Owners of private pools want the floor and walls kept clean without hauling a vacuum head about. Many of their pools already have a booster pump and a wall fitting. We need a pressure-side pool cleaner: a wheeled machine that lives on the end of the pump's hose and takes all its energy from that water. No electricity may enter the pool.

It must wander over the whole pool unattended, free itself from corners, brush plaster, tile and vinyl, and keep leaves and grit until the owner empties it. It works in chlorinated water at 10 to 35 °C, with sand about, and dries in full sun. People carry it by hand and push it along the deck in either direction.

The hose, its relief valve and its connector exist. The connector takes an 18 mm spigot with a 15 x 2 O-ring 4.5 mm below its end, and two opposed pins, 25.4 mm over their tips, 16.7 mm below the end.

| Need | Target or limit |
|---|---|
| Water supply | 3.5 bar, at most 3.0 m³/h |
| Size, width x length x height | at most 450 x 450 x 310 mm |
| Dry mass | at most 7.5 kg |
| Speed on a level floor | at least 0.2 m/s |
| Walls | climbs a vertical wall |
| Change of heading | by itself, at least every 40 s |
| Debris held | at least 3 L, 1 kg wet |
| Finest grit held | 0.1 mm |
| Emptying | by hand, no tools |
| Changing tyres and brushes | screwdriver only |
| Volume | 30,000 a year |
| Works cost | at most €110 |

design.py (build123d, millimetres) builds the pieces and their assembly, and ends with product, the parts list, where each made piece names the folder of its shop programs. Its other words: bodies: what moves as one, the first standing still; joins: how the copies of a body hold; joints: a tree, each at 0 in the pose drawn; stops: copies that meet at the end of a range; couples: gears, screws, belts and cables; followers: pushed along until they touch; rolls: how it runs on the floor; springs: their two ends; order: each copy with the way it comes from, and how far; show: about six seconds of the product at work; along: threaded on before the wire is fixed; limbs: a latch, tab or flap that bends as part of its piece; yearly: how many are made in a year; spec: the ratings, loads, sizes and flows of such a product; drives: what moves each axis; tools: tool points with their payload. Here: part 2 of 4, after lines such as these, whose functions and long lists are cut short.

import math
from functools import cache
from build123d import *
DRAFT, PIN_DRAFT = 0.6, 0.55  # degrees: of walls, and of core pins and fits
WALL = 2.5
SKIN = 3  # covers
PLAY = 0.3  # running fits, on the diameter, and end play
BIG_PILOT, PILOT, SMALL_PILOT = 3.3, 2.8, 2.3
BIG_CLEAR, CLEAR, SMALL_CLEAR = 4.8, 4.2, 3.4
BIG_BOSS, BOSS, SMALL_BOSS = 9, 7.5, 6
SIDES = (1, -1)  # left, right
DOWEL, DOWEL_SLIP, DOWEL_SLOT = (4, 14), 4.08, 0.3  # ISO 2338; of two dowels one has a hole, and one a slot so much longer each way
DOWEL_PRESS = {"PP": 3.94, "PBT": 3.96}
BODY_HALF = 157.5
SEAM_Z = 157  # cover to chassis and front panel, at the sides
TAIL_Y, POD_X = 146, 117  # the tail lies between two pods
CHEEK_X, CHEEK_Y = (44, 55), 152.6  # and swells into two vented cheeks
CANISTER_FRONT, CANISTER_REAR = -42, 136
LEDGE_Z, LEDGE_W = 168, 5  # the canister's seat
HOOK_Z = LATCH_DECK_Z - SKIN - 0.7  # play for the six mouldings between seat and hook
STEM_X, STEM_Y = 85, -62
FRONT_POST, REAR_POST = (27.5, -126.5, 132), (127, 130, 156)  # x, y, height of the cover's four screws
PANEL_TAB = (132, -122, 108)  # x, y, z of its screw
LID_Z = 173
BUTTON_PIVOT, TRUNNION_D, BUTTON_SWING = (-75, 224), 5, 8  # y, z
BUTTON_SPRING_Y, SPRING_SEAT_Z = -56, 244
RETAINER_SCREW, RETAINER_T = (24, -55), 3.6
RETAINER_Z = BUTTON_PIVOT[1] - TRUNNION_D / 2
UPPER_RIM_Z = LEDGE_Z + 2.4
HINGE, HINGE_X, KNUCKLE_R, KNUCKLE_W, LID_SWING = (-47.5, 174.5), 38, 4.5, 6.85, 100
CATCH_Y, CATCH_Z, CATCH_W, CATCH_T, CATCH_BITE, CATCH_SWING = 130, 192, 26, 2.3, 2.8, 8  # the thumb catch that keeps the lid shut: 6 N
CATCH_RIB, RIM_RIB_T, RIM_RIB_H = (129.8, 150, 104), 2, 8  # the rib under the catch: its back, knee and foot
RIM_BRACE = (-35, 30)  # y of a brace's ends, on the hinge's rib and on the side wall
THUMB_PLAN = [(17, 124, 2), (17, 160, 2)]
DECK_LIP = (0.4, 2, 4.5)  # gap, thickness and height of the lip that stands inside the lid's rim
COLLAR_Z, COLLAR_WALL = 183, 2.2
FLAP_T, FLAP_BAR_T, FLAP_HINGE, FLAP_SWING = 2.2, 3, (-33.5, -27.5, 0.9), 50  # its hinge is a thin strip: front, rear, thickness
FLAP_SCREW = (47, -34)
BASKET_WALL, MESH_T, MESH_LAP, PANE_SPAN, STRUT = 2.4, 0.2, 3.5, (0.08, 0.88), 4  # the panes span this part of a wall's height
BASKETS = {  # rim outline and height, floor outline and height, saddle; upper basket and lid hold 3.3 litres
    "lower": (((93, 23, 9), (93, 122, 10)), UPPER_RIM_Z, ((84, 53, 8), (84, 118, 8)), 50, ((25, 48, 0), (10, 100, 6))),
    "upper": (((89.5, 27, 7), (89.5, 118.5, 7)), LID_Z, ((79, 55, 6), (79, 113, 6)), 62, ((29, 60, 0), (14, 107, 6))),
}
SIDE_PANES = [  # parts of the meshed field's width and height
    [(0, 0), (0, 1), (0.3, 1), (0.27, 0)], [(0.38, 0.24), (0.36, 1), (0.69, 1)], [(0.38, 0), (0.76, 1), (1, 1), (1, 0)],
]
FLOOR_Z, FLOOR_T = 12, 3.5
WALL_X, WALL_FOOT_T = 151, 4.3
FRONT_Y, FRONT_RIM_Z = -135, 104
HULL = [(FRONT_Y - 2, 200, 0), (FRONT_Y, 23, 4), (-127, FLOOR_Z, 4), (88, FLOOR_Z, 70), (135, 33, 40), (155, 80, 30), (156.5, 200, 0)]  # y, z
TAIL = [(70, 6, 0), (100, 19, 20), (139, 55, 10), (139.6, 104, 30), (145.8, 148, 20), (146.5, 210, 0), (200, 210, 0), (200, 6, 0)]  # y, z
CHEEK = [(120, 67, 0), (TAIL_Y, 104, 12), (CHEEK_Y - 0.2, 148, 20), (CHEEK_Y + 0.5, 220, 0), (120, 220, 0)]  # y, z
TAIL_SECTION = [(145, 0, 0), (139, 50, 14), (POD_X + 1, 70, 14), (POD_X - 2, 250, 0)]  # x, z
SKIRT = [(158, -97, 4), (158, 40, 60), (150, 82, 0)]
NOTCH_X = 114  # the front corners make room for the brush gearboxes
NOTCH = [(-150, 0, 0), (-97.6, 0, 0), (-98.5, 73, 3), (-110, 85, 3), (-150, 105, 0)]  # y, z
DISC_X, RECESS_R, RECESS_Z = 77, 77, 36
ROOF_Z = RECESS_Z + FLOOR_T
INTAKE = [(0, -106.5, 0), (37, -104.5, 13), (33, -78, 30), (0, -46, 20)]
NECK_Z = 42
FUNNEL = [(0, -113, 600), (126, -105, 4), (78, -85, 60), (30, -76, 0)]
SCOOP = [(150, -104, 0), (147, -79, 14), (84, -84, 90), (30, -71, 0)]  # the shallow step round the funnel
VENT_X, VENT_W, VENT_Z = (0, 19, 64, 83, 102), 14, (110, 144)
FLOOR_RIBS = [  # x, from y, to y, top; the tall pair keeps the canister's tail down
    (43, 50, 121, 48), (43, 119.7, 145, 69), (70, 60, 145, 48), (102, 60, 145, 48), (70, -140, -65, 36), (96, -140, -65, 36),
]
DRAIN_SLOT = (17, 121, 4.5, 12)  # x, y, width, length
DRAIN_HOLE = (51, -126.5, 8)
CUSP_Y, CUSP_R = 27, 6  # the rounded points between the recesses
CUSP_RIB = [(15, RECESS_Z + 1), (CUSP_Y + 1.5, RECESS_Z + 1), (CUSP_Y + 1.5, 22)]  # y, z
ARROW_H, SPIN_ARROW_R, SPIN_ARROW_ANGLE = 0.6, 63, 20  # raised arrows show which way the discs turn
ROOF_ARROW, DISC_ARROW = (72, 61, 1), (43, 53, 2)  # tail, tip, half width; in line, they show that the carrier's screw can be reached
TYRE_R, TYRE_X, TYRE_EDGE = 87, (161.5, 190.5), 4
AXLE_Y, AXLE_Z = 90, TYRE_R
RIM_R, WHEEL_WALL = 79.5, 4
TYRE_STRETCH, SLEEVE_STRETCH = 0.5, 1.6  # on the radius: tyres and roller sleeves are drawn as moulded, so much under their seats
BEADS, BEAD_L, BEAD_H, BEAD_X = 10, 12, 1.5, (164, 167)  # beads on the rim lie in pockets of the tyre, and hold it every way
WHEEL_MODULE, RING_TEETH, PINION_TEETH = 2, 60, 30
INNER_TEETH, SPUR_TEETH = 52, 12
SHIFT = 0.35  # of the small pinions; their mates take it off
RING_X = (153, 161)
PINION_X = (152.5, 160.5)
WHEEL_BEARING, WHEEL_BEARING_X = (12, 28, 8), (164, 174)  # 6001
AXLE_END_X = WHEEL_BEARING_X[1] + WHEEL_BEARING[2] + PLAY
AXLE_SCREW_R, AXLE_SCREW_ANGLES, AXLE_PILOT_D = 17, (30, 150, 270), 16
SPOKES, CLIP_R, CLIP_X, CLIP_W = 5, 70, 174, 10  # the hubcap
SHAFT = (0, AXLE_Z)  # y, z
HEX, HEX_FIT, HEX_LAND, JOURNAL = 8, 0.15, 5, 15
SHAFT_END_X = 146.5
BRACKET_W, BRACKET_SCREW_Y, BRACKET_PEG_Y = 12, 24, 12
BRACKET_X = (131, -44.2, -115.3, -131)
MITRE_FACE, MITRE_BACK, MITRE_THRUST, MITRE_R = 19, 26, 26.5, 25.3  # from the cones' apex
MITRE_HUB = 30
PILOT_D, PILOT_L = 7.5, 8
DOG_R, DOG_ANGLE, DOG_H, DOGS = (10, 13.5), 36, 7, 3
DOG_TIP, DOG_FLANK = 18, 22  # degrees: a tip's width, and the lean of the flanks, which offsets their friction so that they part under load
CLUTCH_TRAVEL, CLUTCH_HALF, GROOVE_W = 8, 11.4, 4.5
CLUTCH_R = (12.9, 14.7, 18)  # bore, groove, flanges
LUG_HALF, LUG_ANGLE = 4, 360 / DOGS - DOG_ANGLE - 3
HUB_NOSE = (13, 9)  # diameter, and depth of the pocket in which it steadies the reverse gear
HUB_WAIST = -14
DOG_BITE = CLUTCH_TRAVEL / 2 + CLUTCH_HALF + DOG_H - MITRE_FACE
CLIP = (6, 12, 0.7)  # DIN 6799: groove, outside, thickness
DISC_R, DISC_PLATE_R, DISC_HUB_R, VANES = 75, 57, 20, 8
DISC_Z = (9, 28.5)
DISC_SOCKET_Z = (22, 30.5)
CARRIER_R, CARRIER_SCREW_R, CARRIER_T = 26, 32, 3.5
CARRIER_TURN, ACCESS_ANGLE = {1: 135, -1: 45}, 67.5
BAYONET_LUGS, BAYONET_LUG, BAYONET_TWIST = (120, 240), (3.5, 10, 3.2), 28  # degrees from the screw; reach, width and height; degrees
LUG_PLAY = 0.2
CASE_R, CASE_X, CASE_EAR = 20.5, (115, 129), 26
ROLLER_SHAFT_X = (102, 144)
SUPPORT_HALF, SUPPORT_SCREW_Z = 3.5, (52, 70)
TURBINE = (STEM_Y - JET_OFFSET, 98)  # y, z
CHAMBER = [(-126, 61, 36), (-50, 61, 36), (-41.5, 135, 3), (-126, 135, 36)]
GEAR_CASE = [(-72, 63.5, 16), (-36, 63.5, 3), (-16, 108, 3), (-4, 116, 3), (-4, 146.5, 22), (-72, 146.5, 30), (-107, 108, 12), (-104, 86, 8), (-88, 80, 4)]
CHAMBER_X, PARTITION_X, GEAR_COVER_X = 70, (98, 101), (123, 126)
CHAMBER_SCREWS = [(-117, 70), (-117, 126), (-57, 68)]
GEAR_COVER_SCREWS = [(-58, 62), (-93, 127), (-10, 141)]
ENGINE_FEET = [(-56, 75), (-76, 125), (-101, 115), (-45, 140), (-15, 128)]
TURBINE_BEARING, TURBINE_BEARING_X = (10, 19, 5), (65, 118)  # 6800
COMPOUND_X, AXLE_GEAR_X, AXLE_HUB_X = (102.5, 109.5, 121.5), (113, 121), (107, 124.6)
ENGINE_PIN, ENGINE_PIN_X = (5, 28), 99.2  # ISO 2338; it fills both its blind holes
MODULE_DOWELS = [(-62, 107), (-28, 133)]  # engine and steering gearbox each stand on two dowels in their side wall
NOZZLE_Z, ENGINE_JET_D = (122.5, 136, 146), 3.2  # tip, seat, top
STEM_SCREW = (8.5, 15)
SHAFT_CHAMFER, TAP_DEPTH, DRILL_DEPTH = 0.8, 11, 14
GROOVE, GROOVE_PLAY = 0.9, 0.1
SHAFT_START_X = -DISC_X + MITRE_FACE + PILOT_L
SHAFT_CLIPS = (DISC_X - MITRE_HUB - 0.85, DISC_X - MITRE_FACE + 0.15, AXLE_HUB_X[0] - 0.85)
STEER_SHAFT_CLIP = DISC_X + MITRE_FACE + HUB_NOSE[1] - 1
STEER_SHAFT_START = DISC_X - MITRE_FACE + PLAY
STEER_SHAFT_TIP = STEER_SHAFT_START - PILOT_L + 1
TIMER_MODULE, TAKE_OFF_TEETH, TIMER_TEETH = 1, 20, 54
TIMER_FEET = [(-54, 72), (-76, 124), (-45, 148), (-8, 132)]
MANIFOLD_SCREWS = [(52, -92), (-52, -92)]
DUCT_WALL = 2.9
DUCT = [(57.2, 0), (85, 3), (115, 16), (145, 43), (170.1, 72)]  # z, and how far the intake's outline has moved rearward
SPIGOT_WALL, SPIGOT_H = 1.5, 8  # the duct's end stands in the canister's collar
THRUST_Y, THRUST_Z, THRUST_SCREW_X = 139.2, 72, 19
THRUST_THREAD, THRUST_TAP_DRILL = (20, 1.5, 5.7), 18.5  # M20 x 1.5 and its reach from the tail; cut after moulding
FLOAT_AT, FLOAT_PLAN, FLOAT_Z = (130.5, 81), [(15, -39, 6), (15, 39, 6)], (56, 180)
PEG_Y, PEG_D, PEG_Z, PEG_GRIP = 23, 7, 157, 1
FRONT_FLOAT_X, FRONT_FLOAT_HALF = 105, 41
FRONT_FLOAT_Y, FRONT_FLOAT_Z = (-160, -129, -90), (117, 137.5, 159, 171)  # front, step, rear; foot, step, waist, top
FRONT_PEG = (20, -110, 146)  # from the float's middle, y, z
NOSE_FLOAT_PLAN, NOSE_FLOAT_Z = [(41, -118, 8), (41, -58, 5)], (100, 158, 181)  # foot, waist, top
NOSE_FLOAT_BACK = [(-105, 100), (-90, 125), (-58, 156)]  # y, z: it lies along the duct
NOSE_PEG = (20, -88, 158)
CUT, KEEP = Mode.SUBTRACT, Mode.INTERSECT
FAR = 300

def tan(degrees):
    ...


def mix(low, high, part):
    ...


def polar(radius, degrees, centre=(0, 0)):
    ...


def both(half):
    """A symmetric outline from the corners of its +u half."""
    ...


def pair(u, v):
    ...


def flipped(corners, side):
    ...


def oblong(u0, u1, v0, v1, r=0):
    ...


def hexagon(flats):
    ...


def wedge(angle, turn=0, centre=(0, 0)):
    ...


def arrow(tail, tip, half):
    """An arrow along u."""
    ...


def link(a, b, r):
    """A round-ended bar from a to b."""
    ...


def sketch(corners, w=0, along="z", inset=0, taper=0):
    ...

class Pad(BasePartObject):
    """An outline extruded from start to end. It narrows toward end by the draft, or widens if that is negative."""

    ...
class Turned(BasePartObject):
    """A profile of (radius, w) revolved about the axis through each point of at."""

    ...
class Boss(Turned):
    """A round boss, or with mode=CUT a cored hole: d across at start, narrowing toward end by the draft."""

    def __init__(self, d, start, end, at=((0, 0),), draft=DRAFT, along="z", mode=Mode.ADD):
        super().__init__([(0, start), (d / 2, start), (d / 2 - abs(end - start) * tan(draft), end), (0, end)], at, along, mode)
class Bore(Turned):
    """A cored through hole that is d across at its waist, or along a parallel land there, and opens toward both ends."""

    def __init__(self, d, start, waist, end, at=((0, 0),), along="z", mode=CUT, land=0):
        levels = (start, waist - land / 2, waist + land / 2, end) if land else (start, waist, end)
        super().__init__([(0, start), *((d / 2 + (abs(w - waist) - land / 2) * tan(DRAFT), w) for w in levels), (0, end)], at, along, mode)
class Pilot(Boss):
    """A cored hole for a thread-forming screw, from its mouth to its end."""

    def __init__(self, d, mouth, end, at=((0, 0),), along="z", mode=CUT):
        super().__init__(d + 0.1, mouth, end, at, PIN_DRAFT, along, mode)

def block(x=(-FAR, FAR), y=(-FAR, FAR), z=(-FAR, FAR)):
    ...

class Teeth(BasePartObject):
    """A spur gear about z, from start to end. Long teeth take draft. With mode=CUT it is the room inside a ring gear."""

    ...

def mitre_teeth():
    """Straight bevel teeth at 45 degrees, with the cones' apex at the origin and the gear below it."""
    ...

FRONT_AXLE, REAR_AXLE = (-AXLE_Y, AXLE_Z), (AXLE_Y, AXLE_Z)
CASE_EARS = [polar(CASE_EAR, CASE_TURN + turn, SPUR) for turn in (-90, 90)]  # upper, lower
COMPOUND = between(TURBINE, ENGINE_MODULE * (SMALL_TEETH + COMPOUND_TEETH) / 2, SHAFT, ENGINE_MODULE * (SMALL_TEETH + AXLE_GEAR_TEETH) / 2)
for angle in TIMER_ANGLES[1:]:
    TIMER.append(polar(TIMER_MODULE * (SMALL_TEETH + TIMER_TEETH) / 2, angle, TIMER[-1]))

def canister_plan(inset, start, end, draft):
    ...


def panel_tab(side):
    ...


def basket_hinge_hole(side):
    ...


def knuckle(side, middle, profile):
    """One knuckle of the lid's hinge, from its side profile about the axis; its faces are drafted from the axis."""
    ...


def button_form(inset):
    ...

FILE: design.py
def make_button():
    """A rocker: pressing its dish swings the hook out from under the cover's deck."""
    y, z = BUTTON_PIVOT
    with BuildPart() as button:
        add(button_form(0))
        add(button_form(2), mode=CUT)
        add(button_rim(), mode=CUT)
        with BuildPart():  # the latch
            Pad(oblong(-8, 8, y - 3.4, y + 6.5), HOOK_Z - 8, 245, -DRAFT)
            for side in SIDES:
                Pad(flipped(oblong(0.9, 5.9, y - 1, y + 9), side), HOOK_Z - 9, 236, DRAFT, mode=CUT)
            with BuildPart(mode=KEEP):
                add(button_form(1))
                add(block(z=(0, RETAINER_Z + 1)))
            add(latch_notch(), mode=CUT)
            Pad([(y - 4.5, HOOK_Z - 1), (y + 0.8, HOOK_Z - 9), (y - 6, HOOK_Z - 9)], -12, 12, 0, along="x", mode=CUT)
        Pad(oblong(-8.6, 8.6, y + 3, BUTTON_SPRING_Y + 6, 1), RETAINER_Z, RETAINER_Z + WALL, 0)
        for side in SIDES:  # the spring's arm has two ribs
            Pad(flipped(oblong(6, 8.2, y + 3.6, BUTTON_SPRING_Y + 4), side), RETAINER_Z + 1, RETAINER_Z + 10)
        Boss(5, RETAINER_Z + 1, RETAINER_Z + 7, [(0, BUTTON_SPRING_Y)], 2)
        for side in SIDES:
            Boss(TRUNNION_D, side * 31, side * 38, [BUTTON_PIVOT], 0, "x")
    return button.part


def latch_notch():
    y = BUTTON_PIVOT[0]
    return Pad([(y - 6, HOOK_Z - 0.07), (y + 0.3, HOOK_Z), (y + 0.3, HOOK_Z + 8), (y - 6, HOOK_Z + 9)], -12, 12, 0, along="x", mode=Mode.PRIVATE)


def button_rim():
    """What lies under the button's skirt."""
    return Pad([(-125, 204.5), (-106, 204.5), (-82, RETAINER_Z), (-30, RETAINER_Z), (-30, 170), (-125, 170)], -60, 60, 0, along="x", mode=Mode.PRIVATE)


def make_latch_retainer():
    """Shuts the button's trunnions in, and is its stop at rest."""
    y = BUTTON_PIVOT[0]
    with BuildPart() as retainer:
        Pad(both([
            (16, y + 12, 2), (34.4, y + 8, 1), (34.4, y - 4, 1), (39, y - 4, 1), (38, y + 18, 8), (28, y + 27, 4),
        ]), RETAINER_Z, RETAINER_Z - RETAINER_T, 1)
        Boss(CLEAR, RETAINER_Z - 4, RETAINER_Z + 1, pair(*RETAINER_SCREW), 0, mode=CUT)
    return retainer.part


def basket_form(name, inset):
    rim, top, floor, bottom, saddle = BASKETS[name]
    level = lambda z: both([tuple(mix(b, a, (z - bottom) / (top - bottom)) for a, b in zip(high, low)) for high, low in zip(rim, floor)])
    with BuildPart() as body:
        loft([sketch(level(z), z, inset=inset * 1.05) for z in (bottom + inset, top + inset)], ruled=True)
        Pad(both(saddle), -FAR, FAR, 0, -inset, "y", CUT)
    return body.part


def basket_corner(name, end, z):
    """x, y and radius of a basket's front corner (end 0) or rear corner (1) at height z."""
    rim, top, floor, bottom, _ = BASKETS[name]
    return [mix(low, high, (z - bottom) / (top - bottom)) for low, high in zip(floor[end], rim[end])]


def basket_level(name, part):
    """The height of a part of the panes' span."""
    _, top, _, bottom, _ = BASKETS[name]
    return mix(bottom, top, mix(*PANE_SPAN, part))


def side_field(name, u, v):
    """A point (y, z) of the flat of a side wall that the panes may take."""
    z = basket_level(name, v)
    (_, front, front_r), (_, rear, rear_r) = (basket_corner(name, end, z) for end in (0, 1))
    return mix(front + front_r + MESH_LAP + 0.5, rear - rear_r - MESH_LAP - 0.5, u), z


def end_field(name, end):
    """The same of the front or rear wall: corners (x, z) of its left half, from the top corner down and over the saddle."""
    saddle, clear = BASKETS[name][4], BASKET_WALL + MESH_LAP + 1
    low, high = basket_level(name, 0), basket_level(name, 1)
    edge = lambda z: basket_corner(name, end, z)[0] - basket_corner(name, end, z)[2] - MESH_LAP - 0.5
    flank = lambda z: mix(saddle[0][0], saddle[1][0], (z - saddle[0][1]) / (saddle[1][1] - saddle[0][1])) + clear
    crest = saddle[1][1] + clear
    return [(edge(high), high), (edge(low), low), (flank(low), low), (flank(crest), crest)]


def side_panes(name, side):
    """The openings that the mesh covers in a side wall."""
    outlines = [[(*side_field(name, u, v), 0.8) for u, v in pane] for pane in SIDE_PANES]
    return [Pad(corners, side * 70, side * 112, -DRAFT, 0.2, "x", Mode.PRIVATE) for corners in outlines]


def end_panes(name, end):
    """The same in the front wall (end 0) or the rear wall (1)."""
    top, foot, flank, crest = end_field(name, end)
    strut = lambda hand: [(foot[0] * 0.68 + hand * STRUT / 2, foot[1]), (top[0] / 2 + hand * STRUT / 2, top[1])]
    halves = [[top, foot, *strut(1)], [*strut(-1)[::-1], flank, crest, (STRUT / 2, crest[1]), (STRUT / 2, top[1])]]
    return [
        Pad(flipped([(*c, 1) for c in corners], side), (65, 100)[end], (10, 140)[end], -DRAFT, 0.3, "y", Mode.PRIVATE) for corners in halves for side in SIDES
    ]


def mesh_place(name, wall):
    """The inner face of a basket's wall, with its origin at the floor's height. The mesh lies flush with it, in the wall."""
    _, top, _, bottom, _ = BASKETS[name]
    end, hand = {"left": (0, 1), "right": (0, -1), "front": (0, -1), "rear": (1, 1)}[wall]
    sideways, inside = wall in ("left", "right"), BASKET_WALL * 1.05
    at = lambda z, corner: Vector(hand * (corner[0] - inside), 0, z) if sideways else Vector(0, corner[1] - hand * inside, z)
    foot, head = (at(z, basket_corner(name, end, z)) for z in (bottom, top))
    along = Vector(0, 1, 0) if sideways else Vector(-hand, 0, 0)
    return Plane(foot, x_dir=along, z_dir=along.cross(head - foot)).offset(-MESH_T * (wall == "right"))


def mesh_outline(name, wall):
    """The flat cut of one wall's mesh, without its lap: the panes' field."""
    bottom, rise = BASKETS[name][3], mesh_place(name, wall).y_dir.Z
    corners = both(end_field(name, wall == "rear")) if wall in ("front", "rear") else [side_field(name, u, v) for u, v in ((0, 0), (1, 0), (1, 1), (0, 1))]
    return [(u, (z - bottom) / rise) for u, z in corners]


def make_mesh(name, wall):
    with BuildPart() as mesh:
        Pad(mesh_outline(name, wall), 0, MESH_T, 0, -MESH_LAP)
    return mesh.part


def make_fine_side_mesh():
    return make_mesh("lower", "left")


def make_fine_front_mesh():
    return make_mesh("lower", "front")


def make_fine_rear_mesh():
    return make_mesh("lower", "rear")


def make_coarse_side_mesh():
    return make_mesh("upper", "left")


def make_coarse_front_mesh():
    return make_mesh("upper", "front")


def make_coarse_rear_mesh():
    return make_mesh("upper", "rear")


def mesh_rooms(name, beyond=0):
    """What the four meshes take of a basket's walls, and so far beyond their inner faces."""
    return [
        mesh_place(name, wall) * Pad(mesh_outline(name, wall), -beyond * (wall != "right"), MESH_T + beyond * (wall == "right"), 0, -MESH_LAP, mode=Mode.PRIVATE)
        for wall in ("left", "right", "front", "rear")
    ]


def basket_walls(name):
    add(basket_form(name, 0))
    add(basket_form(name, BASKET_WALL), mode=CUT)
    add([*side_panes(name, 1), *side_panes(name, -1), *end_panes(name, 0), *end_panes(name, 1)], mode=CUT)
    add(mesh_rooms(name, 0.1), mode=CUT)


def duct_top(wall):
    return both(duct_half(DUCT[-1][1], wall))


def basket_catch():
    rear, hook = CATCH_Y + CATCH_T, CATCH_Z + 0.2
    tip = rear + 0.2 + CATCH_BITE
    profile = [(CATCH_Y, LEDGE_Z + 1), (rear, LEDGE_Z + 1), (rear - 0.15, hook), (tip, hook), (tip, hook + 1), (CATCH_Y + 1.5, hook + 12), (CATCH_Y + 0.4, hook + 12)]
    return Pad(profile, -CATCH_W / 2, CATCH_W / 2, 0, along="x", mode=Mode.PRIVATE)


def catch_rib():
    """Runs down the rear wall's middle strut, so that the catch stays upright under a full canister."""
    back, knee, foot = CATCH_RIB
    wall = basket_corner("lower", 1, foot)[1]
    with BuildPart() as rib:
        Pad(oblong(-RIM_RIB_T / 2, RIM_RIB_T / 2, foot, UPPER_RIM_Z - 1), wall - 1, back, along="y")
        Pad([(wall, foot), (back, knee), (back + 1, knee), (back + 1, foot - 1), (wall, foot - 1)], -FAR, FAR, 0, along="x", mode=CUT)
    return rib.part


def make_lower_basket():
    """The fine stage. Its rim carries the lid's hinges and the thumb catch, and so holds the canister together."""
    r, (y, z), outer = KNUCKLE_R, HINGE, HINGE_X + KNUCKLE_W + PLAY / 2
    foot, wall = LEDGE_Z - z, CANISTER_FRONT - y
    lug = [(-r - 0.05, foot), (wall + 1, foot), (wall + 1, UPPER_RIM_Z - z), (r + 0.3, UPPER_RIM_Z - z), (r, r, r - 0.1), (-r + 0.05, r)]  # its corner stops the lid
    with BuildPart() as basket:
        add(canister_plan(0.2, LEDGE_Z, UPPER_RIM_Z, 0))
        Pad(duct_top(DUCT_WALL + 1), LEDGE_Z - 1, UPPER_RIM_Z + 1, 0, mode=CUT)
        Pad(oblong(-HINGE_X - 0.3, HINGE_X + 0.3, CANISTER_FRONT - 1, CANISTER_FRONT + 18), LEDGE_Z - 1, UPPER_RIM_Z + 1, 0, mode=CUT)
        for side in SIDES:
            add(knuckle(side, outer - KNUCKLE_W / 2, lug))
            Pad(flipped(oblong(outer - 2.4, outer - 0.2, y - r + 0.2, BASKETS["lower"][0][0][1] + 4), side), LEDGE_Z + 0.5, LEDGE_Z - RIM_RIB_H)
            brace = link((outer - 1.3, RIM_BRACE[0]), (BASKETS["lower"][0][0][0] - 4, RIM_BRACE[1]), RIM_RIB_T / 2)
            Pad(flipped(brace, side), LEDGE_Z + 0.5, LEDGE_Z - RIM_RIB_H)
        add([basket_catch(), catch_rib()])
        basket_walls("lower")
        add([basket_hinge_hole(side) for side in SIDES], mode=CUT)
    return basket.part


def make_upper_basket():
    """The coarse stage. Its deck shuts the canister, with a lip inside the lid's rim and a collar round the duct's end."""
    gap, lip, rise = DECK_LIP
    inside = SKIN - 0.3 + gap
    with BuildPart() as basket:
        add(canister_plan(0.2, UPPER_RIM_Z, LID_Z, 0))
        with BuildPart():
            add(canister_plan(inside, LID_Z, LID_Z + rise, 2))
            Pad(both(THUMB_PLAN), LID_Z, LID_Z + rise, -2, -SKIN - gap, mode=CUT)
            with BuildPart(mode=CUT):
                add(canister_plan(inside + lip, LID_Z, LID_Z + rise, -1))
                Pad(both(THUMB_PLAN), LID_Z, LID_Z + rise, 1, -SKIN - gap - lip, mode=CUT)
        Pad(both(THUMB_PLAN), UPPER_RIM_Z - 1, LID_Z + 1, 0, 1, mode=CUT)
        Pad(duct_top(SPIGOT_WALL + PLAY + COLLAR_WALL), LID_Z - 1, COLLAR_Z)
        Boss(SMALL_BOSS + 0.4, LID_Z - 1, COLLAR_Z, pair(*FLAP_SCREW))
        Pad(duct_top(SPIGOT_WALL + PLAY), UPPER_RIM_Z - 0.1, COLLAR_Z + 1, mode=CUT)
        Pilot(SMALL_PILOT, COLLAR_Z, LID_Z + 1, pair(*FLAP_SCREW))
        basket_walls("upper")
    return basket.part


def make_inlet_flap():
    """The flow lifts it; when the flow stops, it springs back onto the collar and keeps the catch in."""
    (x, y), (front, rear, thin) = FLAP_SCREW, FLAP_HINGE
    edge = DUCT[-1][1] + INTAKE[0][1] - 3.6
    with BuildPart() as flap:
        Pad(duct_top(3.4), COLLAR_Z, COLLAR_Z + FLAP_T, 1)
        Pad(oblong(-x + 5, x - 5, front, rear), COLLAR_Z + thin, COLLAR_Z + FLAP_BAR_T, -20, mode=CUT)
        Pad(oblong(-x, x, edge, front - 0.8), COLLAR_Z, COLLAR_Z + FLAP_BAR_T, 1)
        Boss(SMALL_BOSS + 2, COLLAR_Z, COLLAR_Z + FLAP_BAR_T, pair(x, y), 1)
        Boss(SMALL_CLEAR, COLLAR_Z - 1, COLLAR_Z + 4, pair(x, y), 0, mode=CUT)
    return flap.part


# ================================================================ chassis
def wall_inside(z):
    """Where a side wall's inner face lies at height z."""
    return WALL_X - WALL_FOOT_T + (z - FLOOR_Z) * tan(DRAFT)


def front_inside(z):
    (y1, z1, _), (y0, z0, _) = HULL[:2]
    return y0 + FLOOR_T + (y1 - y0) * (z - z0) / (z1 - z0)


def axle_screws(axle):
    return [polar(AXLE_SCREW_R, angle, axle) for angle in AXLE_SCREW_ANGLES]


def carrier_screw(side):
    return polar(CARRIER_SCREW_R, CARRIER_TURN[side], (side * DISC_X, 0))


def disc_recesses(inset):
    profile = [(0, 0), (RECESS_R + 0.8 + inset, 0), (RECESS_R - 1.5 + inset, RECESS_Z + inset, 12.5 + inset), (0, RECESS_Z + inset)]
    with BuildPart() as recesses:
        Pad(oblong(-24, 24, -CUSP_Y, CUSP_Y), 0, RECESS_Z + inset, 3, -inset - 5.5)
        Boss(2 * (CUSP_R - inset), 0, ROOF_Z + 1, [(0, hand * (CUSP_Y + CUSP_R + 0.8)) for hand in SIDES], -3, mode=CUT)
        for side in SIDES:
            Turned(profile, [(side * DISC_X, 0)])
    return recesses.part


def recess_arrows():
    """The discs' leading vanes run outward, and those between them forward to the intake."""
    r, reach = SPIN_ARROW_R, SPIN_ARROW_ANGLE
    neck = reach - 9
    inner, outer = ([polar(r + hand * mix(0.5, 2, k / 4), mix(-reach, neck, k / 4)) for k in range(5)] for hand in SIDES[::-1])
    curved = [*inner, polar(r - 4.5, neck), polar(r, reach), polar(r + 4.5, neck), *outer[::-1]]
    with BuildPart() as arrows:
        for corners, turn in ((curved, 90), (curved, 270), (arrow(*ROOF_ARROW), CARRIER_TURN[1] + 180)):
            with Locations(Pos(DISC_X, 0) * Rot(0, 0, turn)):
                Pad(corners, RECESS_Z - 8, RECESS_Z + 0.5, 0)
        add(disc_recesses(-ARROW_H), mode=CUT)
        add(disc_recesses(FLOOR_T / 2), mode=KEEP)
        mirror(about=Plane.YZ)
    return arrows.part


def notch(side, inset):
    with BuildPart() as room:
        Pad(NOTCH, side * 105, side * 165, -0.8, -inset, "x")
        lean = inset / FLOOR_T * 0.7
        Pad(flipped([(NOTCH_X - inset - lean, 0), (200, 0), (200, 110), (NOTCH_X - inset + lean, 110)], side), -FAR, FAR, 0, along="y", mode=KEEP)
    return room.part


def cheek(side, inset):
    (inner, outer), swell = CHEEK_X, CHEEK_Y - TAIL_Y
    plan = [(inner - 3 * (outer - inner), TAIL_Y - 3 * swell), (2 * outer - inner, CHEEK_Y + swell), (170, CHEEK_Y + swell), (170, TAIL_Y - 3 * swell)]
    with BuildPart() as body:
        Pad(CHEEK, -FAR, FAR, 0, inset, "x")
        Pad(flipped(plan, side), 220, 60, 0.8, inset - 0.9, mode=KEEP)
    return body.part


@cache
def hull(inset):
    """The tub as a solid, before its rim is cut."""
    half = lambda z: WALL_X - (WALL_X - wall_inside(z)) * inset / FLOOR_T
    with BuildPart() as tub:
        Pad(HULL, -FAR, FAR, 0, inset, "x")
        Pad(both([(half(0), 0), (half(210), 210)]), -FAR, FAR, 0, along="y", mode=KEEP)
        if not inset:
            for side in SIDES:  # the side walls are thinned where the recesses run into them
                Pad(oblong(-62, 62, FLOOR_Z + 3, ROOF_Z + 5, 3), side * (WALL_X + 1), side * (WALL_X - 1.8), 20, along="x", mode=CUT)
            with BuildPart():  # the skirt, and the recesses where they swell past the side walls
                Pad(both([(140, FLOOR_Z), (160, FLOOR_Z), (160, FLOOR_Z + 2.8), (140, FLOOR_Z + 3.3)]), SKIRT[0][1], SKIRT[-1][1], 0, along="y")
                add(disc_recesses(FLOOR_T))
                Pad(both(SKIRT), FLOOR_Z, ROOF_Z + 1, 0, mode=KEEP)
        with BuildPart(mode=CUT):  # the tail, between the pods
            Pad(TAIL, -FAR, FAR, 0, -inset, "x")
            Pad(both(TAIL_SECTION), 0, 220, 0, -inset, "y", KEEP)
            add([cheek(side, inset) for side in SIDES], mode=CUT)
        add([notch(side, inset) for side in SIDES], mode=CUT)
        add(disc_recesses(inset), mode=CUT)
        if not inset:
            Pad(both(SCOOP), FLOOR_Z - 1, FLOOR_Z + 0.9, 40, -0.8, mode=CUT)
        Pad(both(FUNNEL), FLOOR_Z - 1, FLOOR_Z + 4.5 + inset, 28, -inset * 1.6, mode=CUT)
        Pad(both(INTAKE), FLOOR_Z - 1, FLOOR_Z + 11 + inset / 3, 22, -4.6 - inset * 1.1, mode=CUT)
        Pad(both(INTAKE), NECK_Z + (inset < FLOOR_T), 0, -DRAFT, -inset, mode=CUT)
    return tub.part


def above_rim():
    return Pad([(-200, FRONT_RIM_Z), (-129, FRONT_RIM_Z), (-122, SEAM_Z), (200, SEAM_Z), (200, FAR), (-200, FAR)], -FAR, FAR, 0, along="x", mode=Mode.PRIVATE)


def post_d(post, z):
    """The cored hole of a cover post, at height z."""
    return 9 + 2 * (post[2] - FLOOR_T - z) * tan(PIN_DRAFT)


def side_holes(side):
    """What the slide of that side cuts: axle seats, the pinion's hole, and screw holes."""
    screws = [*axle_screws(FRONT_AXLE), *axle_screws(REAR_AXLE), *(ENGINE_FEET if side > 0 else TIMER_FEET)]
    near, far = MODULE_DOWELS
    way = math.degrees(math.atan2(far[1] - near[1], far[0] - near[0]))
    sizes = ((CLEAR, screws), (DOWEL_SLIP, [near]), (AXLE_PILOT_D + 0.2, [FRONT_AXLE, REAR_AXLE]), (20, [SHAFT]))
    outside, inside = side * (WALL_X + 1), side * (WALL_X - WALL_FOOT_T - 0.2)
    return [
        *(Boss(d, outside, inside, at, 0, "x", Mode.PRIVATE) for d, at in sizes),
        Pad(link(polar(-DOWEL_SLOT, way, far), polar(DOWEL_SLOT, way, far), DOWEL_SLIP / 2), outside, inside, 0, along="x", mode=Mode.PRIVATE),
        Pilot(BIG_PILOT, side * 128, side * (NOTCH_X - FLOOR_T - 1), CASE_EARS, "x", Mode.PRIVATE),
    ]


def front_holes():
    return Boss(CLEAR, FRONT_Y - 2, FRONT_Y + FLOOR_T + 0.2, [(0, z) for z in SUPPORT_SCREW_Z], 0, "y", Mode.PRIVATE)


def tail_holes():
    places = sorted({side * x for x in VENT_X for side in SIDES})
    vents = [Pad(oblong(x - VENT_W / 2, x + VENT_W / 2, *VENT_Z, 3), CHEEK_Y + 4, 135, 2, along="y", mode=Mode.PRIVATE) for x in places]
    return [
        *vents,
        *(
            Boss(d, THRUST_Y + 2, THRUST_Y - FLOOR_T - 0.4, at, 0, "y", Mode.PRIVATE)
            for d, at in ((THRUST_THREAD[0] + 0.4, [(0, THRUST_Z)]), (CLEAR, pair(THRUST_SCREW_X, THRUST_Z)))
        ),
    ]

def make_chassis():
    """The tub that carries all modules; its underside has the intake and the discs' recesses."""
    with BuildPart() as chassis:
        add(hull(0))
        add(hull(FLOOR_T), mode=CUT)
        add(above_rim(), mode=CUT)
        for side in SIDES:  # the ledge that the cover stands on
            Pad(flipped([
                (WALL_X - 1, SEAM_Z - 3), (BODY_HALF - 0.5, SEAM_Z - 2.6), (BODY_HALF - 0.5, SEAM_Z), (WALL_X - 1, SEAM_Z),
            ], side), -121, 151, 0, along="y")
        with BuildPart():  # posts and bosses
            for post in (FRONT_POST, REAR_POST):
                Boss(post_d(post, 0) + 4.4, 0, post[2], pair(*post[:2]), PIN_DRAFT)
            for x, y in pair(*FRONT_POST[:2]):
                Pad(oblong(x - 5.8, x + 5.8, FRONT_Y - 5, y), FRONT_RIM_Z - 0.5, 0, -DRAFT)
            Boss(BOSS + 1, 0, NECK_Z, MANIFOLD_SCREWS)
            Boss(BOSS, RECESS_Z, ROOF_Z + 10, [carrier_screw(side) for side in SIDES])
            Boss(BOSS + 0.5, 80, PANEL_TAB[2] + 1, pair(*PANEL_TAB[:2]))
            add([panel_tab(side) for side in SIDES], mode=CUT)
            for x, front, rear, top in FLOOR_RIBS:
                for side in SIDES:
                    Pad(flipped(oblong(x - 0.9, x + 0.9, front, rear), side), top, FLOOR_Z, -DRAFT)
            add(hull(FLOOR_T / 2), mode=KEEP)
        for side in SIDES:
            Boss(BIG_BOSS, side * (NOTCH_X - 1), side * (CASE_X[1] - WALL), CASE_EARS, along="x")
        for post in (FRONT_POST, REAR_POST):
            Boss(post_d(post, 0), 0, post[2] - FLOOR_T, pair(*post[:2]), PIN_DRAFT, mode=CUT)
            Boss(BIG_CLEAR, post[2] - 4, post[2] + 1, pair(*post[:2]), 0, mode=CUT)
        Pilot(PILOT, NECK_Z, NECK_Z - 22, MANIFOLD_SCREWS)
        Pilot(PILOT, RECESS_Z - 1, ROOF_Z + 11, [carrier_screw(side) for side in SIDES])
        Pilot(PILOT, PANEL_TAB[2], PANEL_TAB[2] - 13.5, pair(*PANEL_TAB[:2]))
        Boss(2 * CARRIER_R + 0.3, RECESS_Z - 1, ROOF_Z + 1, pair(DISC_X, 0), 0, mode=CUT)
        for side in SIDES:
            add(lug_rooms(0.6, RECESS_Z - 1, ROOF_Z + 1, CARRIER_TURN[side] + BAYONET_TWIST, (side * DISC_X, 0)), mode=CUT)
        Boss(DOWEL_SLIP, RECESS_Z - 1, ROOF_Z + 1, [(x, -BRACKET_PEG_Y) for x in BRACKET_X], 0, mode=CUT)  # a hole and a slot locate each bracket
        with Locations([(x, BRACKET_PEG_Y) for x in BRACKET_X]):
            Pad(link((0, -DOWEL_SLOT), (0, DOWEL_SLOT), DOWEL_SLIP / 2), RECESS_Z - 1, ROOF_Z + 1, 0, mode=CUT)
        add(recess_arrows())
        Pad(CUSP_RIB, -1, 1, 0, along="x")
        Boss(CLEAR, RECESS_Z - 1, ROOF_Z + 1, [(x, y * BRACKET_SCREW_Y) for x in BRACKET_X for y in SIDES], 0, mode=CUT)
        add([*side_holes(1), *side_holes(-1), front_holes(), *tail_holes()], mode=CUT)
        add(drains(), mode=CUT)
    return chassis.part


def drains():
    x, y, width, length = DRAIN_SLOT
    slots = [Pad(flipped(oblong(x - width / 2, x + width / 2, y - length / 2, y + length / 2, 0.8), side), 28, 52, mode=Mode.PRIVATE) for side in SIDES]
    return [*slots, Boss(DRAIN_HOLE[2], FLOOR_Z - 1, FLOOR_Z + 9, [DRAIN_HOLE[:2]], mode=Mode.PRIVATE)]


def make_float():
    low, high = FLOAT_Z
    with BuildPart() as foam:  # pushed onto two pegs of the cover
        Pad(both(FLOAT_PLAN), high, low, 1)
        fillet(foam.faces().sort_by(Axis.Z)[0].edges(), 3)
        Boss(PEG_D - PEG_GRIP, PEG_Z, high, [(0, hand * PEG_Y) for hand in SIDES], -DRAFT, mode=CUT)
    return foam.part


def make_front_float():
    """Lifts a front corner."""
    half, (front, step, rear), (foot, shelf, waist, top) = FRONT_FLOAT_HALF, FRONT_FLOAT_Y, FRONT_FLOAT_Z
    x, y, z = FRONT_PEG
    with BuildPart() as foam:
        Pad(oblong(-half, half, front, rear, 5), waist, top, 1)
        Pad([(front, waist + 0.5), (y - 2, top), (front, top)], -FAR, FAR, 0, along="x", mode=CUT)
        Pad(oblong(-half, half, front, rear, 5), waist, foot, 1)
        Pad(oblong(-FAR, FAR, step, 0), shelf, foot, -1, mode=CUT)
        Boss(PEG_D - PEG_GRIP, z, top, pair(x, y), -DRAFT, mode=CUT)
    return foam.part


def make_nose_float():
    """With all five floats the cleaner weighs 3 N in water. On a wall, that and 2.8 N of drag stand against 4.1 N from
    thrust jet and vents and 2 to 2.7 N from the tyres, which the intake holds on with 3.3 to 4.5 N."""
    (foot, waist, top), front = NOSE_FLOAT_Z, NOSE_FLOAT_PLAN[0][1]
    x, y, z = NOSE_PEG
    with BuildPart() as foam:
        for face in (foot, top):
            Pad(both(NOSE_FLOAT_PLAN), waist, face, 1)
        Pad([(front, waist + 0.5), (y - 14, top), (front, top)], -FAR, FAR, 0, along="x", mode=CUT)
        Pad([*NOSE_FLOAT_BACK, (NOSE_FLOAT_BACK[-1][0], foot)], -FAR, FAR, 0, along="x", mode=CUT)
        Boss(PEG_D - PEG_GRIP, z, top, pair(x, y), -DRAFT, mode=CUT)
    return foam.part


# ================================================================ wheels; local z is the distance from the robot's middle plane
WEB_X = RING_X[1]


def rim_r(x):
    return RIM_R - (x - WEB_X) * tan(DRAFT)


def beads(seat, mode):
    with PolarLocations(0, BEADS):
        Pad(oblong(seat - 1, seat + BEAD_H, -BEAD_L / 2, BEAD_L / 2), *BEAD_X, mode=mode)


def make_wheel():
    """The outside teeth take the drive; the inside teeth of the front wheels turn the brushes."""
    _, outside, width = WHEEL_BEARING
    inner, outer = WHEEL_BEARING_X
    seat, hub, end = outside / 2, outside / 2 + 3.4, TYRE_X[1] - 2.2
    rim, deck, web = RIM_R - WHEEL_WALL, CLIP_X + WHEEL_WALL, WEB_X + 3
    section = [
        (seat + 0.5, inner), (hub + 0.3, inner), (hub + 0.4, inner + 1), (23.5, inner + 1), (24.5, WEB_X), (65.5, WEB_X), (66.2, CLIP_X),
        (rim - 0.1, CLIP_X), (rim + 0.2, BEAD_X[0]),
        (rim_r(BEAD_X[0]), BEAD_X[0]), (rim_r(end), end), (rim + 0.1, end),
        (rim - 0.1, deck), (62.6, deck), (62, web),
        (27.4, web), (26.4, web + 4), (hub + 0.2, web + 4), (hub, outer + width), (seat + 0.5, outer + width), (seat, outer + width - 0.5),
        (seat, outer), (seat - 2, outer), (seat - 2, inner + width), (seat, inner + width), (seat, inner + 0.5),
    ]
    with BuildPart() as wheel:
        Teeth(WHEEL_MODULE, RING_TEETH, RING_X[0], RING_X[1])
        Teeth(WHEEL_MODULE, INNER_TEETH, RING_X[0], RING_X[1], SHIFT, mode=CUT)
        Turned(section)
        beads(rim_r(BEAD_X[0]), Mode.ADD)
        with PolarLocations(0, 2 * SPOKES, 18):  # ribs under the hubcap
            Pad(oblong(25.8, 63.5, -1.1, 1.1), WEB_X + 2, deck - 1)
            Pad(oblong(hub - 1, 26.3, -1.1, 1.1), inner + 3, deck - 1)
        with PolarLocations(0, SPOKES):  # slots for the hubcap's clips
            Pad(oblong(CLIP_R - 0.15, CLIP_R + 3.2, -CLIP_W / 2 - PLAY, CLIP_W / 2 + PLAY), CLIP_X - 1, deck + 1, -DRAFT, 0.02, mode=CUT)
    return wheel.part


def make_tyre():
    inner, outer = TYRE_X
    lip, seat = outer - 2.2, lambda x: rim_r(x) - TYRE_STRETCH
    section = [(seat(inner), inner, 1), (TYRE_R, inner, 2.5), (TYRE_R, outer, TYRE_EDGE), (RIM_R - 3.5, outer, 0.8), (RIM_R - 3.5, lip), (seat(lip), lip)]
    with BuildPart() as tyre:
        Turned(section)
        beads(seat(BEAD_X[0]), CUT)
    return tyre.part


def hubcap_opening():
    return [(31, -4, 3), (62, -26, 3), (CLIP_R + 0.3, -8, 3), (CLIP_R + 0.3, 8, 3), (62, 26, 3), (31, 4, 3)]


def clip_blade():
    """The steel that reaches down through an opening to the barb of a clip."""
    return Pad(oblong(CLIP_R - 4, CLIP_R, -CLIP_W / 2, CLIP_W / 2), CLIP_X - 0.1, TYRE_X[1] + 10, -DRAFT, mode=Mode.PRIVATE)


def make_hubcap():
    face, edge = TYRE_X[1] - 0.3, RIM_R - WHEEL_WALL - 0.7
    section = [
        (0, face), (24, face, 6), (30, face - 2, 6), (edge - 0.1, face - 2, 1.2), (edge, CLIP_X + WHEEL_WALL), (edge - 1.9, CLIP_X + WHEEL_WALL),
        (edge - 2.1, face - 4.8), (29.6, face - 4.8), (23.6, face - 2.4), (0, face - 2.4),
    ]
    clip = [(CLIP_R - 0.8, face - 3), (CLIP_R + 2, face - 3), (CLIP_R + 1.7, CLIP_X - 4), (CLIP_R + 0.6, CLIP_X - 4), (CLIP_R - 0.8, CLIP_X - 0.8)]
    with BuildPart(mode=Mode.PRIVATE) as finger:
        Pad(clip, -CLIP_W, CLIP_W, 0, along="y")
        Pad(oblong(CLIP_R - 2, CLIP_R + 3, -CLIP_W / 2, CLIP_W / 2), CLIP_X - 5, face, -DRAFT, 0.1, mode=KEEP)
    with BuildPart() as hubcap:
        Turned(section)
        with PolarLocations(0, SPOKES):
            Pad(hubcap_opening(), face + 1, face - 6, mode=CUT)
            add(finger.part)
            add(clip_blade(), mode=CUT)
    return hubcap.part


def make_axle():
    bore, inner, end = WHEEL_BEARING[0], WHEEL_BEARING_X[0], AXLE_END_X
    screws = [polar(AXLE_SCREW_R, angle) for angle in AXLE_SCREW_ANGLES]
    with BuildPart() as axle:
        Pad([(*polar(AXLE_SCREW_R + 10, angle), 5) for angle in AXLE_SCREW_ANGLES], WALL_X, WALL_X + 3)
        Turned([
            (0, WALL_X - 2.4), (AXLE_PILOT_D / 2 - 0.5, WALL_X - 2.4), (AXLE_PILOT_D / 2, WALL_X - 1.9), (AXLE_PILOT_D / 2, WALL_X + 1),
            (8.6, WALL_X + 1), (7.6, inner), (0, inner),
        ])
        Turned([(0, inner), (bore / 2, inner), (bore / 2, end - 0.5), (bore / 2 - 0.5, end), (0, end)])
        Boss(BOSS, WALL_X + 1, inner - 1, screws)
        with PolarLocations(0, len(screws), AXLE_SCREW_ANGLES[0]):
            Pad(oblong(6, AXLE_SCREW_R - 2, -1.2, 1.2), WALL_X + 1, inner - 2)
        Turned([(0, WALL_X - 3), (5.2, WALL_X - 3), (4.6, inner - 4), (2.4, inner), (2.3, inner + 3), (0, inner + 3)], mode=CUT)
        Pilot(BIG_PILOT, end, inner)
        Pilot(PILOT, WALL_X, inner - 1, screws)
    return axle.part


# ================================================================ drive line
class Hexagon(BasePartObject):
    """A cored socket for the hexagon bar, or a spigot like it: a parallel land at end, and a drafted lead-in from start."""

    def __init__(self, start, end, fit=HEX_FIT, draft=-DRAFT, mode=CUT):
        land = end + math.copysign(HEX_LAND, start - end)
        super().__init__(Pad(hexagon(HEX + fit), end, land, 0, mode=Mode.PRIVATE) + Pad(hexagon(HEX + fit), land, start, draft, mode=Mode.PRIVATE), mode=mode)


def dog_width(depth):
    """In degrees, so far from the tip."""
    return DOG_TIP + 2 * math.degrees(depth * tan(DOG_FLANK) / (sum(DOG_R) / 2))


class Dogs(BasePartObject):
    """Dogs that point from start to end, with helical flanks at their tips; or plain lugs."""

    def __init__(self, start, end, turn=0, radii=DOG_R, angle=DOG_ANGLE, tapered=True, mode=Mode.ADD):
        (inner, outer), lean = radii, abs(end - start) * tan(DRAFT)
        dog = Turned([(inner, start), (outer, start), (outer - lean, end), (inner + lean, end)], mode=Mode.PRIVATE)
        dog &= Pad(wedge(angle), start, end, mode=Mode.PRIVATE)
        if tapered:
            dog &= Solid.make_loft([sketch(wedge(dog_width(abs(end - z))), z).outer_wire() for z in (start, end)], ruled=True)
        super().__init__(Compound([Rot(0, 0, turn + 360 * k / DOGS) * dog.solid() for k in range(DOGS)]), mode=mode)


def webbed(rim_r, hub_r, start, end, web):
    """Cuts a gear's blank down to a web, from web[0] to web[1], between its hub and its rim."""
    for face, floor in zip((start, end), web):
        if face != floor:
            lean = abs(face - floor) * tan(2)
            Turned([(hub_r, face), (rim_r, face), (rim_r - lean, floor), (hub_r + lean, floor)], mode=CUT)


def make_drive_pinion():
    """Stands between the front and the rear wheel and drives both."""
    start, end = PINION_X
    bracket = BRACKET_X[0] + BRACKET_W / 2 + PLAY
    with BuildPart() as pinion:
        Teeth(WHEEL_MODULE, PINION_TEETH, start, end)
        webbed(24.5, 8.6, start, end, (start + 2.5, end - 2.5))
        Turned([
            (0, AXLE_HUB_X[1] + 0.1), (JOURNAL / 2 - 0.5, AXLE_HUB_X[1] + 0.1), (JOURNAL / 2 - 0.12, AXLE_HUB_X[1] + 0.6),
            (JOURNAL / 2 + 0.01, bracket), (8.45, bracket), (8.62, start), (0, start),
        ])
        Hexagon(AXLE_HUB_X[1], SHAFT_END_X)
        Boss(11, end, SHAFT_END_X + 3, mode=CUT)
        Boss(4.5, SHAFT_END_X - 1, end, draft=0, mode=CUT)
    return pinion.part


def mitre_hub(end):
    """Thrust collar and journal behind a mitre gear."""
    Turned([
        (0, -MITRE_FACE - 1), (8.8, -MITRE_FACE - 1), (8.7, -MITRE_THRUST), (JOURNAL / 2 + 0.01, -MITRE_THRUST),
        (JOURNAL / 2 - (end - MITRE_THRUST) * tan(PIN_DRAFT), -end + 0.5), (JOURNAL / 2 - 0.5 - (end - MITRE_THRUST) * tan(PIN_DRAFT), -end),
        (0, -end),
    ])


def make_mitre_gear():
    """Drives the left disc."""
    with BuildPart() as gear:
        add(mitre_teeth())
        Boss(JOURNAL, -MITRE_FACE - 1, -MITRE_HUB)
        Hexagon(-MITRE_HUB, -MITRE_FACE)
    return gear.part


def make_forward_gear():
    """Ends the drive shaft, drives the right disc, and offers its dogs to the clutch."""
    end = MITRE_THRUST + BRACKET_W + PLAY
    with BuildPart() as gear:
        add(mitre_teeth())
        mitre_hub(end)
        Dogs(-MITRE_FACE, -MITRE_FACE + DOG_H, 180 / DOGS - dog_width(DOG_BITE / 2) - 0.5)
        Hexagon(-end, -MITRE_FACE - PILOT_L)
        Boss(PILOT_D + PLAY, -MITRE_FACE - PILOT_L, -MITRE_FACE, draft=-DRAFT, mode=CUT)
    return gear.part


def make_reverse_gear():
    """Runs in its own bracket and on the clutch hub's nose, turned backward by the right disc's gear. Its spur teeth drive the timer."""
    shoulder = -BRACKET_X[2] - DISC_X - BRACKET_W / 2 - PLAY
    end, pocket = shoulder + BRACKET_W + PLAY, MITRE_FACE + HUB_NOSE[1]
    with BuildPart() as gear:
        add(mitre_teeth())
        Teeth(TIMER_MODULE, TAKE_OFF_TEETH, -MITRE_FACE - 3, -shoulder, SHIFT, DRAFT)
        Boss(JOURNAL + 0.02, -shoulder, -end)
        Dogs(-MITRE_FACE, -MITRE_FACE + DOG_H)
        Boss(HUB_NOSE[0] + PLAY, -MITRE_FACE, -pocket, draft=PIN_DRAFT, mode=CUT)
        Boss(10.4, -pocket, -end, draft=-DRAFT, mode=CUT)  # clear of the steered shaft
    return gear.part


def make_disc_gear():
    low, floor = (z - AXLE_Z for z in DISC_SOCKET_Z)
    with BuildPart() as gear:
        add(mitre_teeth())
        mitre_hub(-low)
        Hexagon(low, floor)
        Boss(9.2, -MITRE_FACE, floor + WALL, mode=CUT)
        Boss(CLEAR, floor - 1, floor + 4, draft=0, mode=CUT)
    return gear.part


def make_clutch():
    """Three bars in a grooved ring. They slide between the hub's lugs, and reach the dogs of the forward or the reverse gear."""
    bore, root, rim = CLUTCH_R
    groove, flange = GROOVE_W / 2, GROOVE_W / 2 + 2.2
    with BuildPart() as clutch:
        Turned([(bore, 0), *((r, side * z) for side in SIDES for r, z in [(bore + 0.06, flange), (rim - 0.05, flange), (rim, groove), (root, groove)][::side])])
        for side in SIDES:
            Dogs(0, side * CLUTCH_HALF, 180 / DOGS)
    return clutch.part


def make_clutch_hub():
    """Takes the clutch's torque far out, where the bars slide lightly, and passes it to the steered shaft."""
    nose, shoulder, end = DISC_X - STEER_SHAFT_CLIP + PLAY, 2 * PLAY - MITRE_FACE, MITRE_FACE - PLAY
    with BuildPart() as hub:
        for side, face in zip(SIDES, (end, shoulder)):
            Boss(JOURNAL, 0, face)
            Dogs(0, side * LUG_HALF, 0, (6, CLUTCH_R[0] - PLAY), LUG_ANGLE, False)
            Dogs(side * LUG_HALF, side * 1.2, 0, (8, 10.6), LUG_ANGLE - 28, False, CUT)
        Boss(HUB_NOSE[0], shoulder, nose, draft=PIN_DRAFT)
        for face in (nose, end):
            Hexagon(face, HUB_WAIST)
    return hub.part


def hex_bar(start, end, grooves=(), tapped=()):
    """Hexagon bar with chamfered ends, grooves for E-clips and M4 holes in its ends."""
    corner = HEX / math.sqrt(3)
    Pad(hexagon(HEX), start, end, 0)
    Turned([
        (0, start), (corner - SHAFT_CHAMFER, start), (corner + 1, start + SHAFT_CHAMFER + 1), (corner + 1, end - SHAFT_CHAMFER - 1),
        (corner - SHAFT_CHAMFER, end), (0, end),
    ], mode=KEEP)
    for groove in grooves:
        Turned(oblong(CLIP[0] / 2, HEX, groove - GROOVE_PLAY, groove - GROOVE_PLAY + GROOVE), mode=CUT)
    for face, way in tapped:
        Turned([
            (0, face), (2, face), (2, face + way * TAP_DEPTH), (1.65, face + way * TAP_DEPTH), (1.65, face + way * DRILL_DEPTH),
            (0, face + way * (DRILL_DEPTH + 1)),
        ], mode=CUT)


def make_drive_shaft():
    with BuildPart() as shaft:
        hex_bar(SHAFT_START_X, SHAFT_END_X, SHAFT_CLIPS, [(SHAFT_END_X, -1)])
    return shaft.part


def make_steered_shaft():
    tip = STEER_SHAFT_TIP
    with BuildPart() as shaft:
        hex_bar(tip, SHAFT_END_X, [STEER_SHAFT_CLIP], [(SHAFT_END_X, -1)])
        Turned([(PILOT_D / 2 - 0.5, tip), (6, tip), (6, STEER_SHAFT_START), (PILOT_D / 2, STEER_SHAFT_START), (PILOT_D / 2, tip + 0.5)], mode=CUT)
    return shaft.part


def make_roller_shaft():
    start, end = ROLLER_SHAFT_X
    with BuildPart() as shaft:
        hex_bar(start, end, tapped=[(start, 1), (end, -1)])
    return shaft.part


def bracket_pilots():
    return Pilot(PILOT, ROOF_Z - 1, ROOF_Z + 11, [(0, hand * BRACKET_SCREW_Y) for hand in SIDES], mode=Mode.PRIVATE)


def make_shaft_bracket():
    half, foot = BRACKET_W / 2, BRACKET_SCREW_Y + 4
    frame = both([(foot, ROOF_Z, 0), (foot, ROOF_Z + 15, 2), (8, AXLE_Z + 10.5, 9)])
    with BuildPart() as bracket:
        for side in SIDES:
            Pad(frame, 0, side * half, along="x")
            Pad(frame, side * half, side * 1.25, 1, WALL, "x", CUT)
            Boss(JOURNAL + 2 * WALL + PLAY, 0, side * half, [SHAFT], along="x")
        Boss(BOSS - 0.3, ROOF_Z + 1, ROOF_Z + 13, [(0, hand * BRACKET_SCREW_Y) for hand in SIDES], 0)
        Boss(DOWEL[0], ROOF_Z + 1, RECESS_Z + 1, [(0, hand * BRACKET_PEG_Y) for hand in SIDES], 0)
        Boss(DOWEL[0], RECESS_Z + 1, RECESS_Z + 0.4, [(0, hand * BRACKET_PEG_Y) for hand in SIDES], 45)
        Bore(JOURNAL + PLAY, -half, 0, half, [SHAFT], "x")
        add(bracket_pilots(), mode=CUT)
    return bracket.part


def lug_rooms(grow, start, end, turn=0, centre=(0, 0)):
    """The plan of a carrier's bayonet lugs, for the notches and windows that go with them."""
    reach, width, _ = BAYONET_LUG
    room = Pad(oblong(CARRIER_R - 1, CARRIER_R + reach + grow, -width / 2 - grow, width / 2 + grow), start, end, mode=Mode.PRIVATE)
    return [Pos(*centre) * Rot(0, 0, turn + angle) * room for angle in BAYONET_LUGS]


def make_disc_carrier():
    """Hangs on three points: two bayonet lugs lie on the recess's roof, and the screw locks them there."""
    top, low, under = AXLE_Z - MITRE_THRUST - 0.15, DISC_SOCKET_Z[0] + PLAY, RECESS_Z - CARRIER_T
    rim = ROOF_Z + BAYONET_LUG[2]
    with BuildPart() as carrier:
        Boss(2 * CARRIER_R + 6.5, under, RECESS_Z)
        Pad(link((CARRIER_R, 0), (CARRIER_SCREW_R, 0), 5.6), under, RECESS_Z)
        add(lug_rooms(0.3, under - 1, ROOF_Z), mode=CUT)
        Turned([(CARRIER_R - 2.8, under), (CARRIER_R, under), (CARRIER_R, ROOF_Z), (CARRIER_R - 0.1, rim), (CARRIER_R - 2.6, rim)])
        add(lug_rooms(0, ROOF_Z + LUG_PLAY, rim))
        Turned([(0, low), (10.1, low), (10.4, under), (10.4, RECESS_Z), (10.1, top), (0, top)])
        with PolarLocations(0, 6):
            Pad(oblong(9, CARRIER_R - 1, -1.2, 1.2), under + 1, top - 6)
        Turned([(10.5, top - 6), (CARRIER_R - 2, rim), (CARRIER_R + 1, rim), (CARRIER_R + 1, top - 6)], mode=CUT)
        Boss(JOURNAL + PLAY, top, low, draft=PIN_DRAFT, mode=CUT)
        Boss(CLEAR, under - 1, RECESS_Z + 1, [(CARRIER_SCREW_R, 0)], 0, mode=CUT)
    return carrier.part


def make_disc():
    low, high = DISC_Z
    seat, tip = DISC_SOCKET_Z
    hub = DISC_HUB_R
    section = [
        (0, low), (3, low), (hub - 1, low + 1.5, 8), (hub + 0.5, high - 5.5), (37, high - 5), (39, high - 3), (DISC_PLATE_R, high - WALL),
        (DISC_PLATE_R, high), (38, high - 0.5), (36, high - WALL), (hub - 1.8, high - 3), (hub - 3.3, low + 3.8, 5.5), (0, low + WALL),
    ]
    vane = [
        (hub - 2, low + 1), (DISC_R, low + 1, 1.5), (DISC_R, low + 10, 2), (DISC_PLATE_R + 8, high - 1, 8), (38.5, high - 1), (36.5, high - 3.5),
        (hub - 1, high - 4),
    ]
    with BuildPart() as disc:
        Turned(section)
        with BuildPart(mode=Mode.PRIVATE) as blade:
            Pad(vane, -3, 3, 0, along="y")
            Pad(both([(0.8, low), (1.4, high)]), 0, 80, 0, along="x", mode=KEEP)
        with PolarLocations(0, VANES):
            add(blade.part)
            Pad(oblong(hub - 1, DISC_PLATE_R - 2, -2.8, 2.8, 1.5), high - 2.6, low + 7, 3)  # the vane's root, cored from above
        with PolarLocations(0, VANES):
            Pad(oblong(hub + 2.5, DISC_PLATE_R - 4.5, -1.1, 1.1), high, low + 10, 1.5, mode=CUT)
        Boss(9, low + 1.5, seat)
        with PolarLocations(0, 4):
            Pad(oblong(3, 10, -1, 1), low + 2, seat)
        Pad(hexagon(HEX), seat - 1, tip, 0)
        Pilot(PILOT, tip, low + 3)
        with Locations(Rot(0, 0, ACCESS_ANGLE + 180)):
            Pad(arrow(*DISC_ARROW), high - 1.5, high - 3.4, 0)
        Boss(
            8, low + 8, high + 1, [polar(CARRIER_SCREW_R, ACCESS_ANGLE)], 0, mode=CUT,
        )
    return disc.part


# ================================================================ engine
def stem_screws():
    return [(STEM_X + hand * STEM_SCREW[0], STEM_Y + hand * STEM_SCREW[1]) for hand in SIDES]


def post_floor(foot):
    """Where the cored hole of a housing's post ends."""
    return wall_inside(foot[1]) - (6 if foot in MODULE_DOWELS else 11.5)


def standoffs(feet, start, side):
    """Cored posts from a housing to the chassis's side wall, for its screws and its two dowels."""
    for foot in (*feet, *MODULE_DOWELS):
        end, floor = side * wall_inside(foot[1]), side * post_floor(foot)
        Boss(9.4, start, end, [foot], along="x")
        Boss(5, start - side * 3.5, floor, [foot], along="x", mode=CUT)
        if foot in feet:
            Pilot(PILOT, end, floor - side * 0.5, [foot], "x")
        else:
            Boss(DOWEL_PRESS["PBT"], end, floor - side * 0.5, [foot], 0, "x", CUT)


def make_engine_housing():
    """The turbine's chamber on one side of a partition, the reduction gears on the other."""
    near, far = PARTITION_X
    _, seat, top = NOZZLE_Z
    with BuildPart() as housing:
        Pad(GEAR_CASE, near, GEAR_COVER_X[0], along="x", inset=-0.25)
        Pad(GEAR_CASE, GEAR_COVER_X[0], far, along="x", inset=2.3, mode=CUT)
        with BuildPart(mode=CUT):  # open toward the axle gear
            Boss(90, far, 130, [SHAFT], -DRAFT, "x")
            Pad(oblong(-48, 0, 50, 90), far, 130, -DRAFT, along="x")
        Pad(CHAMBER, far, CHAMBER_X, along="x", inset=-0.3)
        Boss(BOSS + 0.6, far, CHAMBER_X, CHAMBER_SCREWS, along="x")
        Boss(BOSS + 0.4, near, GEAR_COVER_X[0], GEAR_COVER_SCREWS, along="x")
        Boss(11, far - 1, COMPOUND_X[0] - 0.2, [COMPOUND], along="x")
        Boss(21, seat - 2, seat, [(STEM_X, STEM_Y)], 0)
        Boss(BOSS, seat - 2, top + 0.1, stem_screws())
        Pad(CHAMBER, CHAMBER_X, near, along="x", inset=2.3, mode=CUT)
        Pad(oblong(TURBINE[0] - 16, TURBINE[0] + 16, 50, 80), CHAMBER_X, near - 3, 2, along="x", mode=CUT)  # exhaust
        Boss(24, near - 1, far + 1, [TURBINE], 0, "x", CUT)
        Boss(ENGINE_PIN[0] + 0.05, COMPOUND_X[0], ENGINE_PIN_X - 0.15, [COMPOUND], 0, "x", CUT)
        Pilot(PILOT + 0.1, CHAMBER_X, near + 0.5, CHAMBER_SCREWS, "x")
        Pilot(PILOT, GEAR_COVER_X[0], far, GEAR_COVER_SCREWS, "x")
        add(nozzle_holes(), mode=CUT)
    return housing.part


def nozzle_holes():
    _, seat, top = NOZZLE_Z
    return [Boss(14.3, seat + 1, seat - 5, [(STEM_X, STEM_Y)], 0, mode=Mode.PRIVATE), Pilot(PILOT, top + 1, seat - 1.5, stem_screws(), mode=Mode.PRIVATE)]


def make_turbine_cover():
    _, outside, width = TURBINE_BEARING
    seat = TURBINE_BEARING_X[0]
    with BuildPart() as cover:
        Pad(CHAMBER, CHAMBER_X - WALL, CHAMBER_X, 0, along="x")
        Boss(BOSS + 2, CHAMBER_X - WALL, CHAMBER_X, CHAMBER_SCREWS, 0, "x")
        Pad(CHAMBER, CHAMBER_X, CHAMBER_X + 2, 4, 2.4, "x")
        Pad(CHAMBER, CHAMBER_X + 2, CHAMBER_X, 4, 4, "x", CUT)
        Boss(outside + 5, CHAMBER_X - 1, seat - 2, [TURBINE], along="x")
        Turned([
            (0, seat - 3), (outside / 2 - 1.5, seat - 3), (outside / 2 - 1.5, seat), (outside / 2, seat), (outside / 2, CHAMBER_X - 0.4),
            (outside / 2 + 0.4, CHAMBER_X), (0, CHAMBER_X),
        ], [TURBINE], "x", CUT)
        Boss(CLEAR, CHAMBER_X - 3, CHAMBER_X + 1, CHAMBER_SCREWS, 0, "x", CUT)
    return cover.part
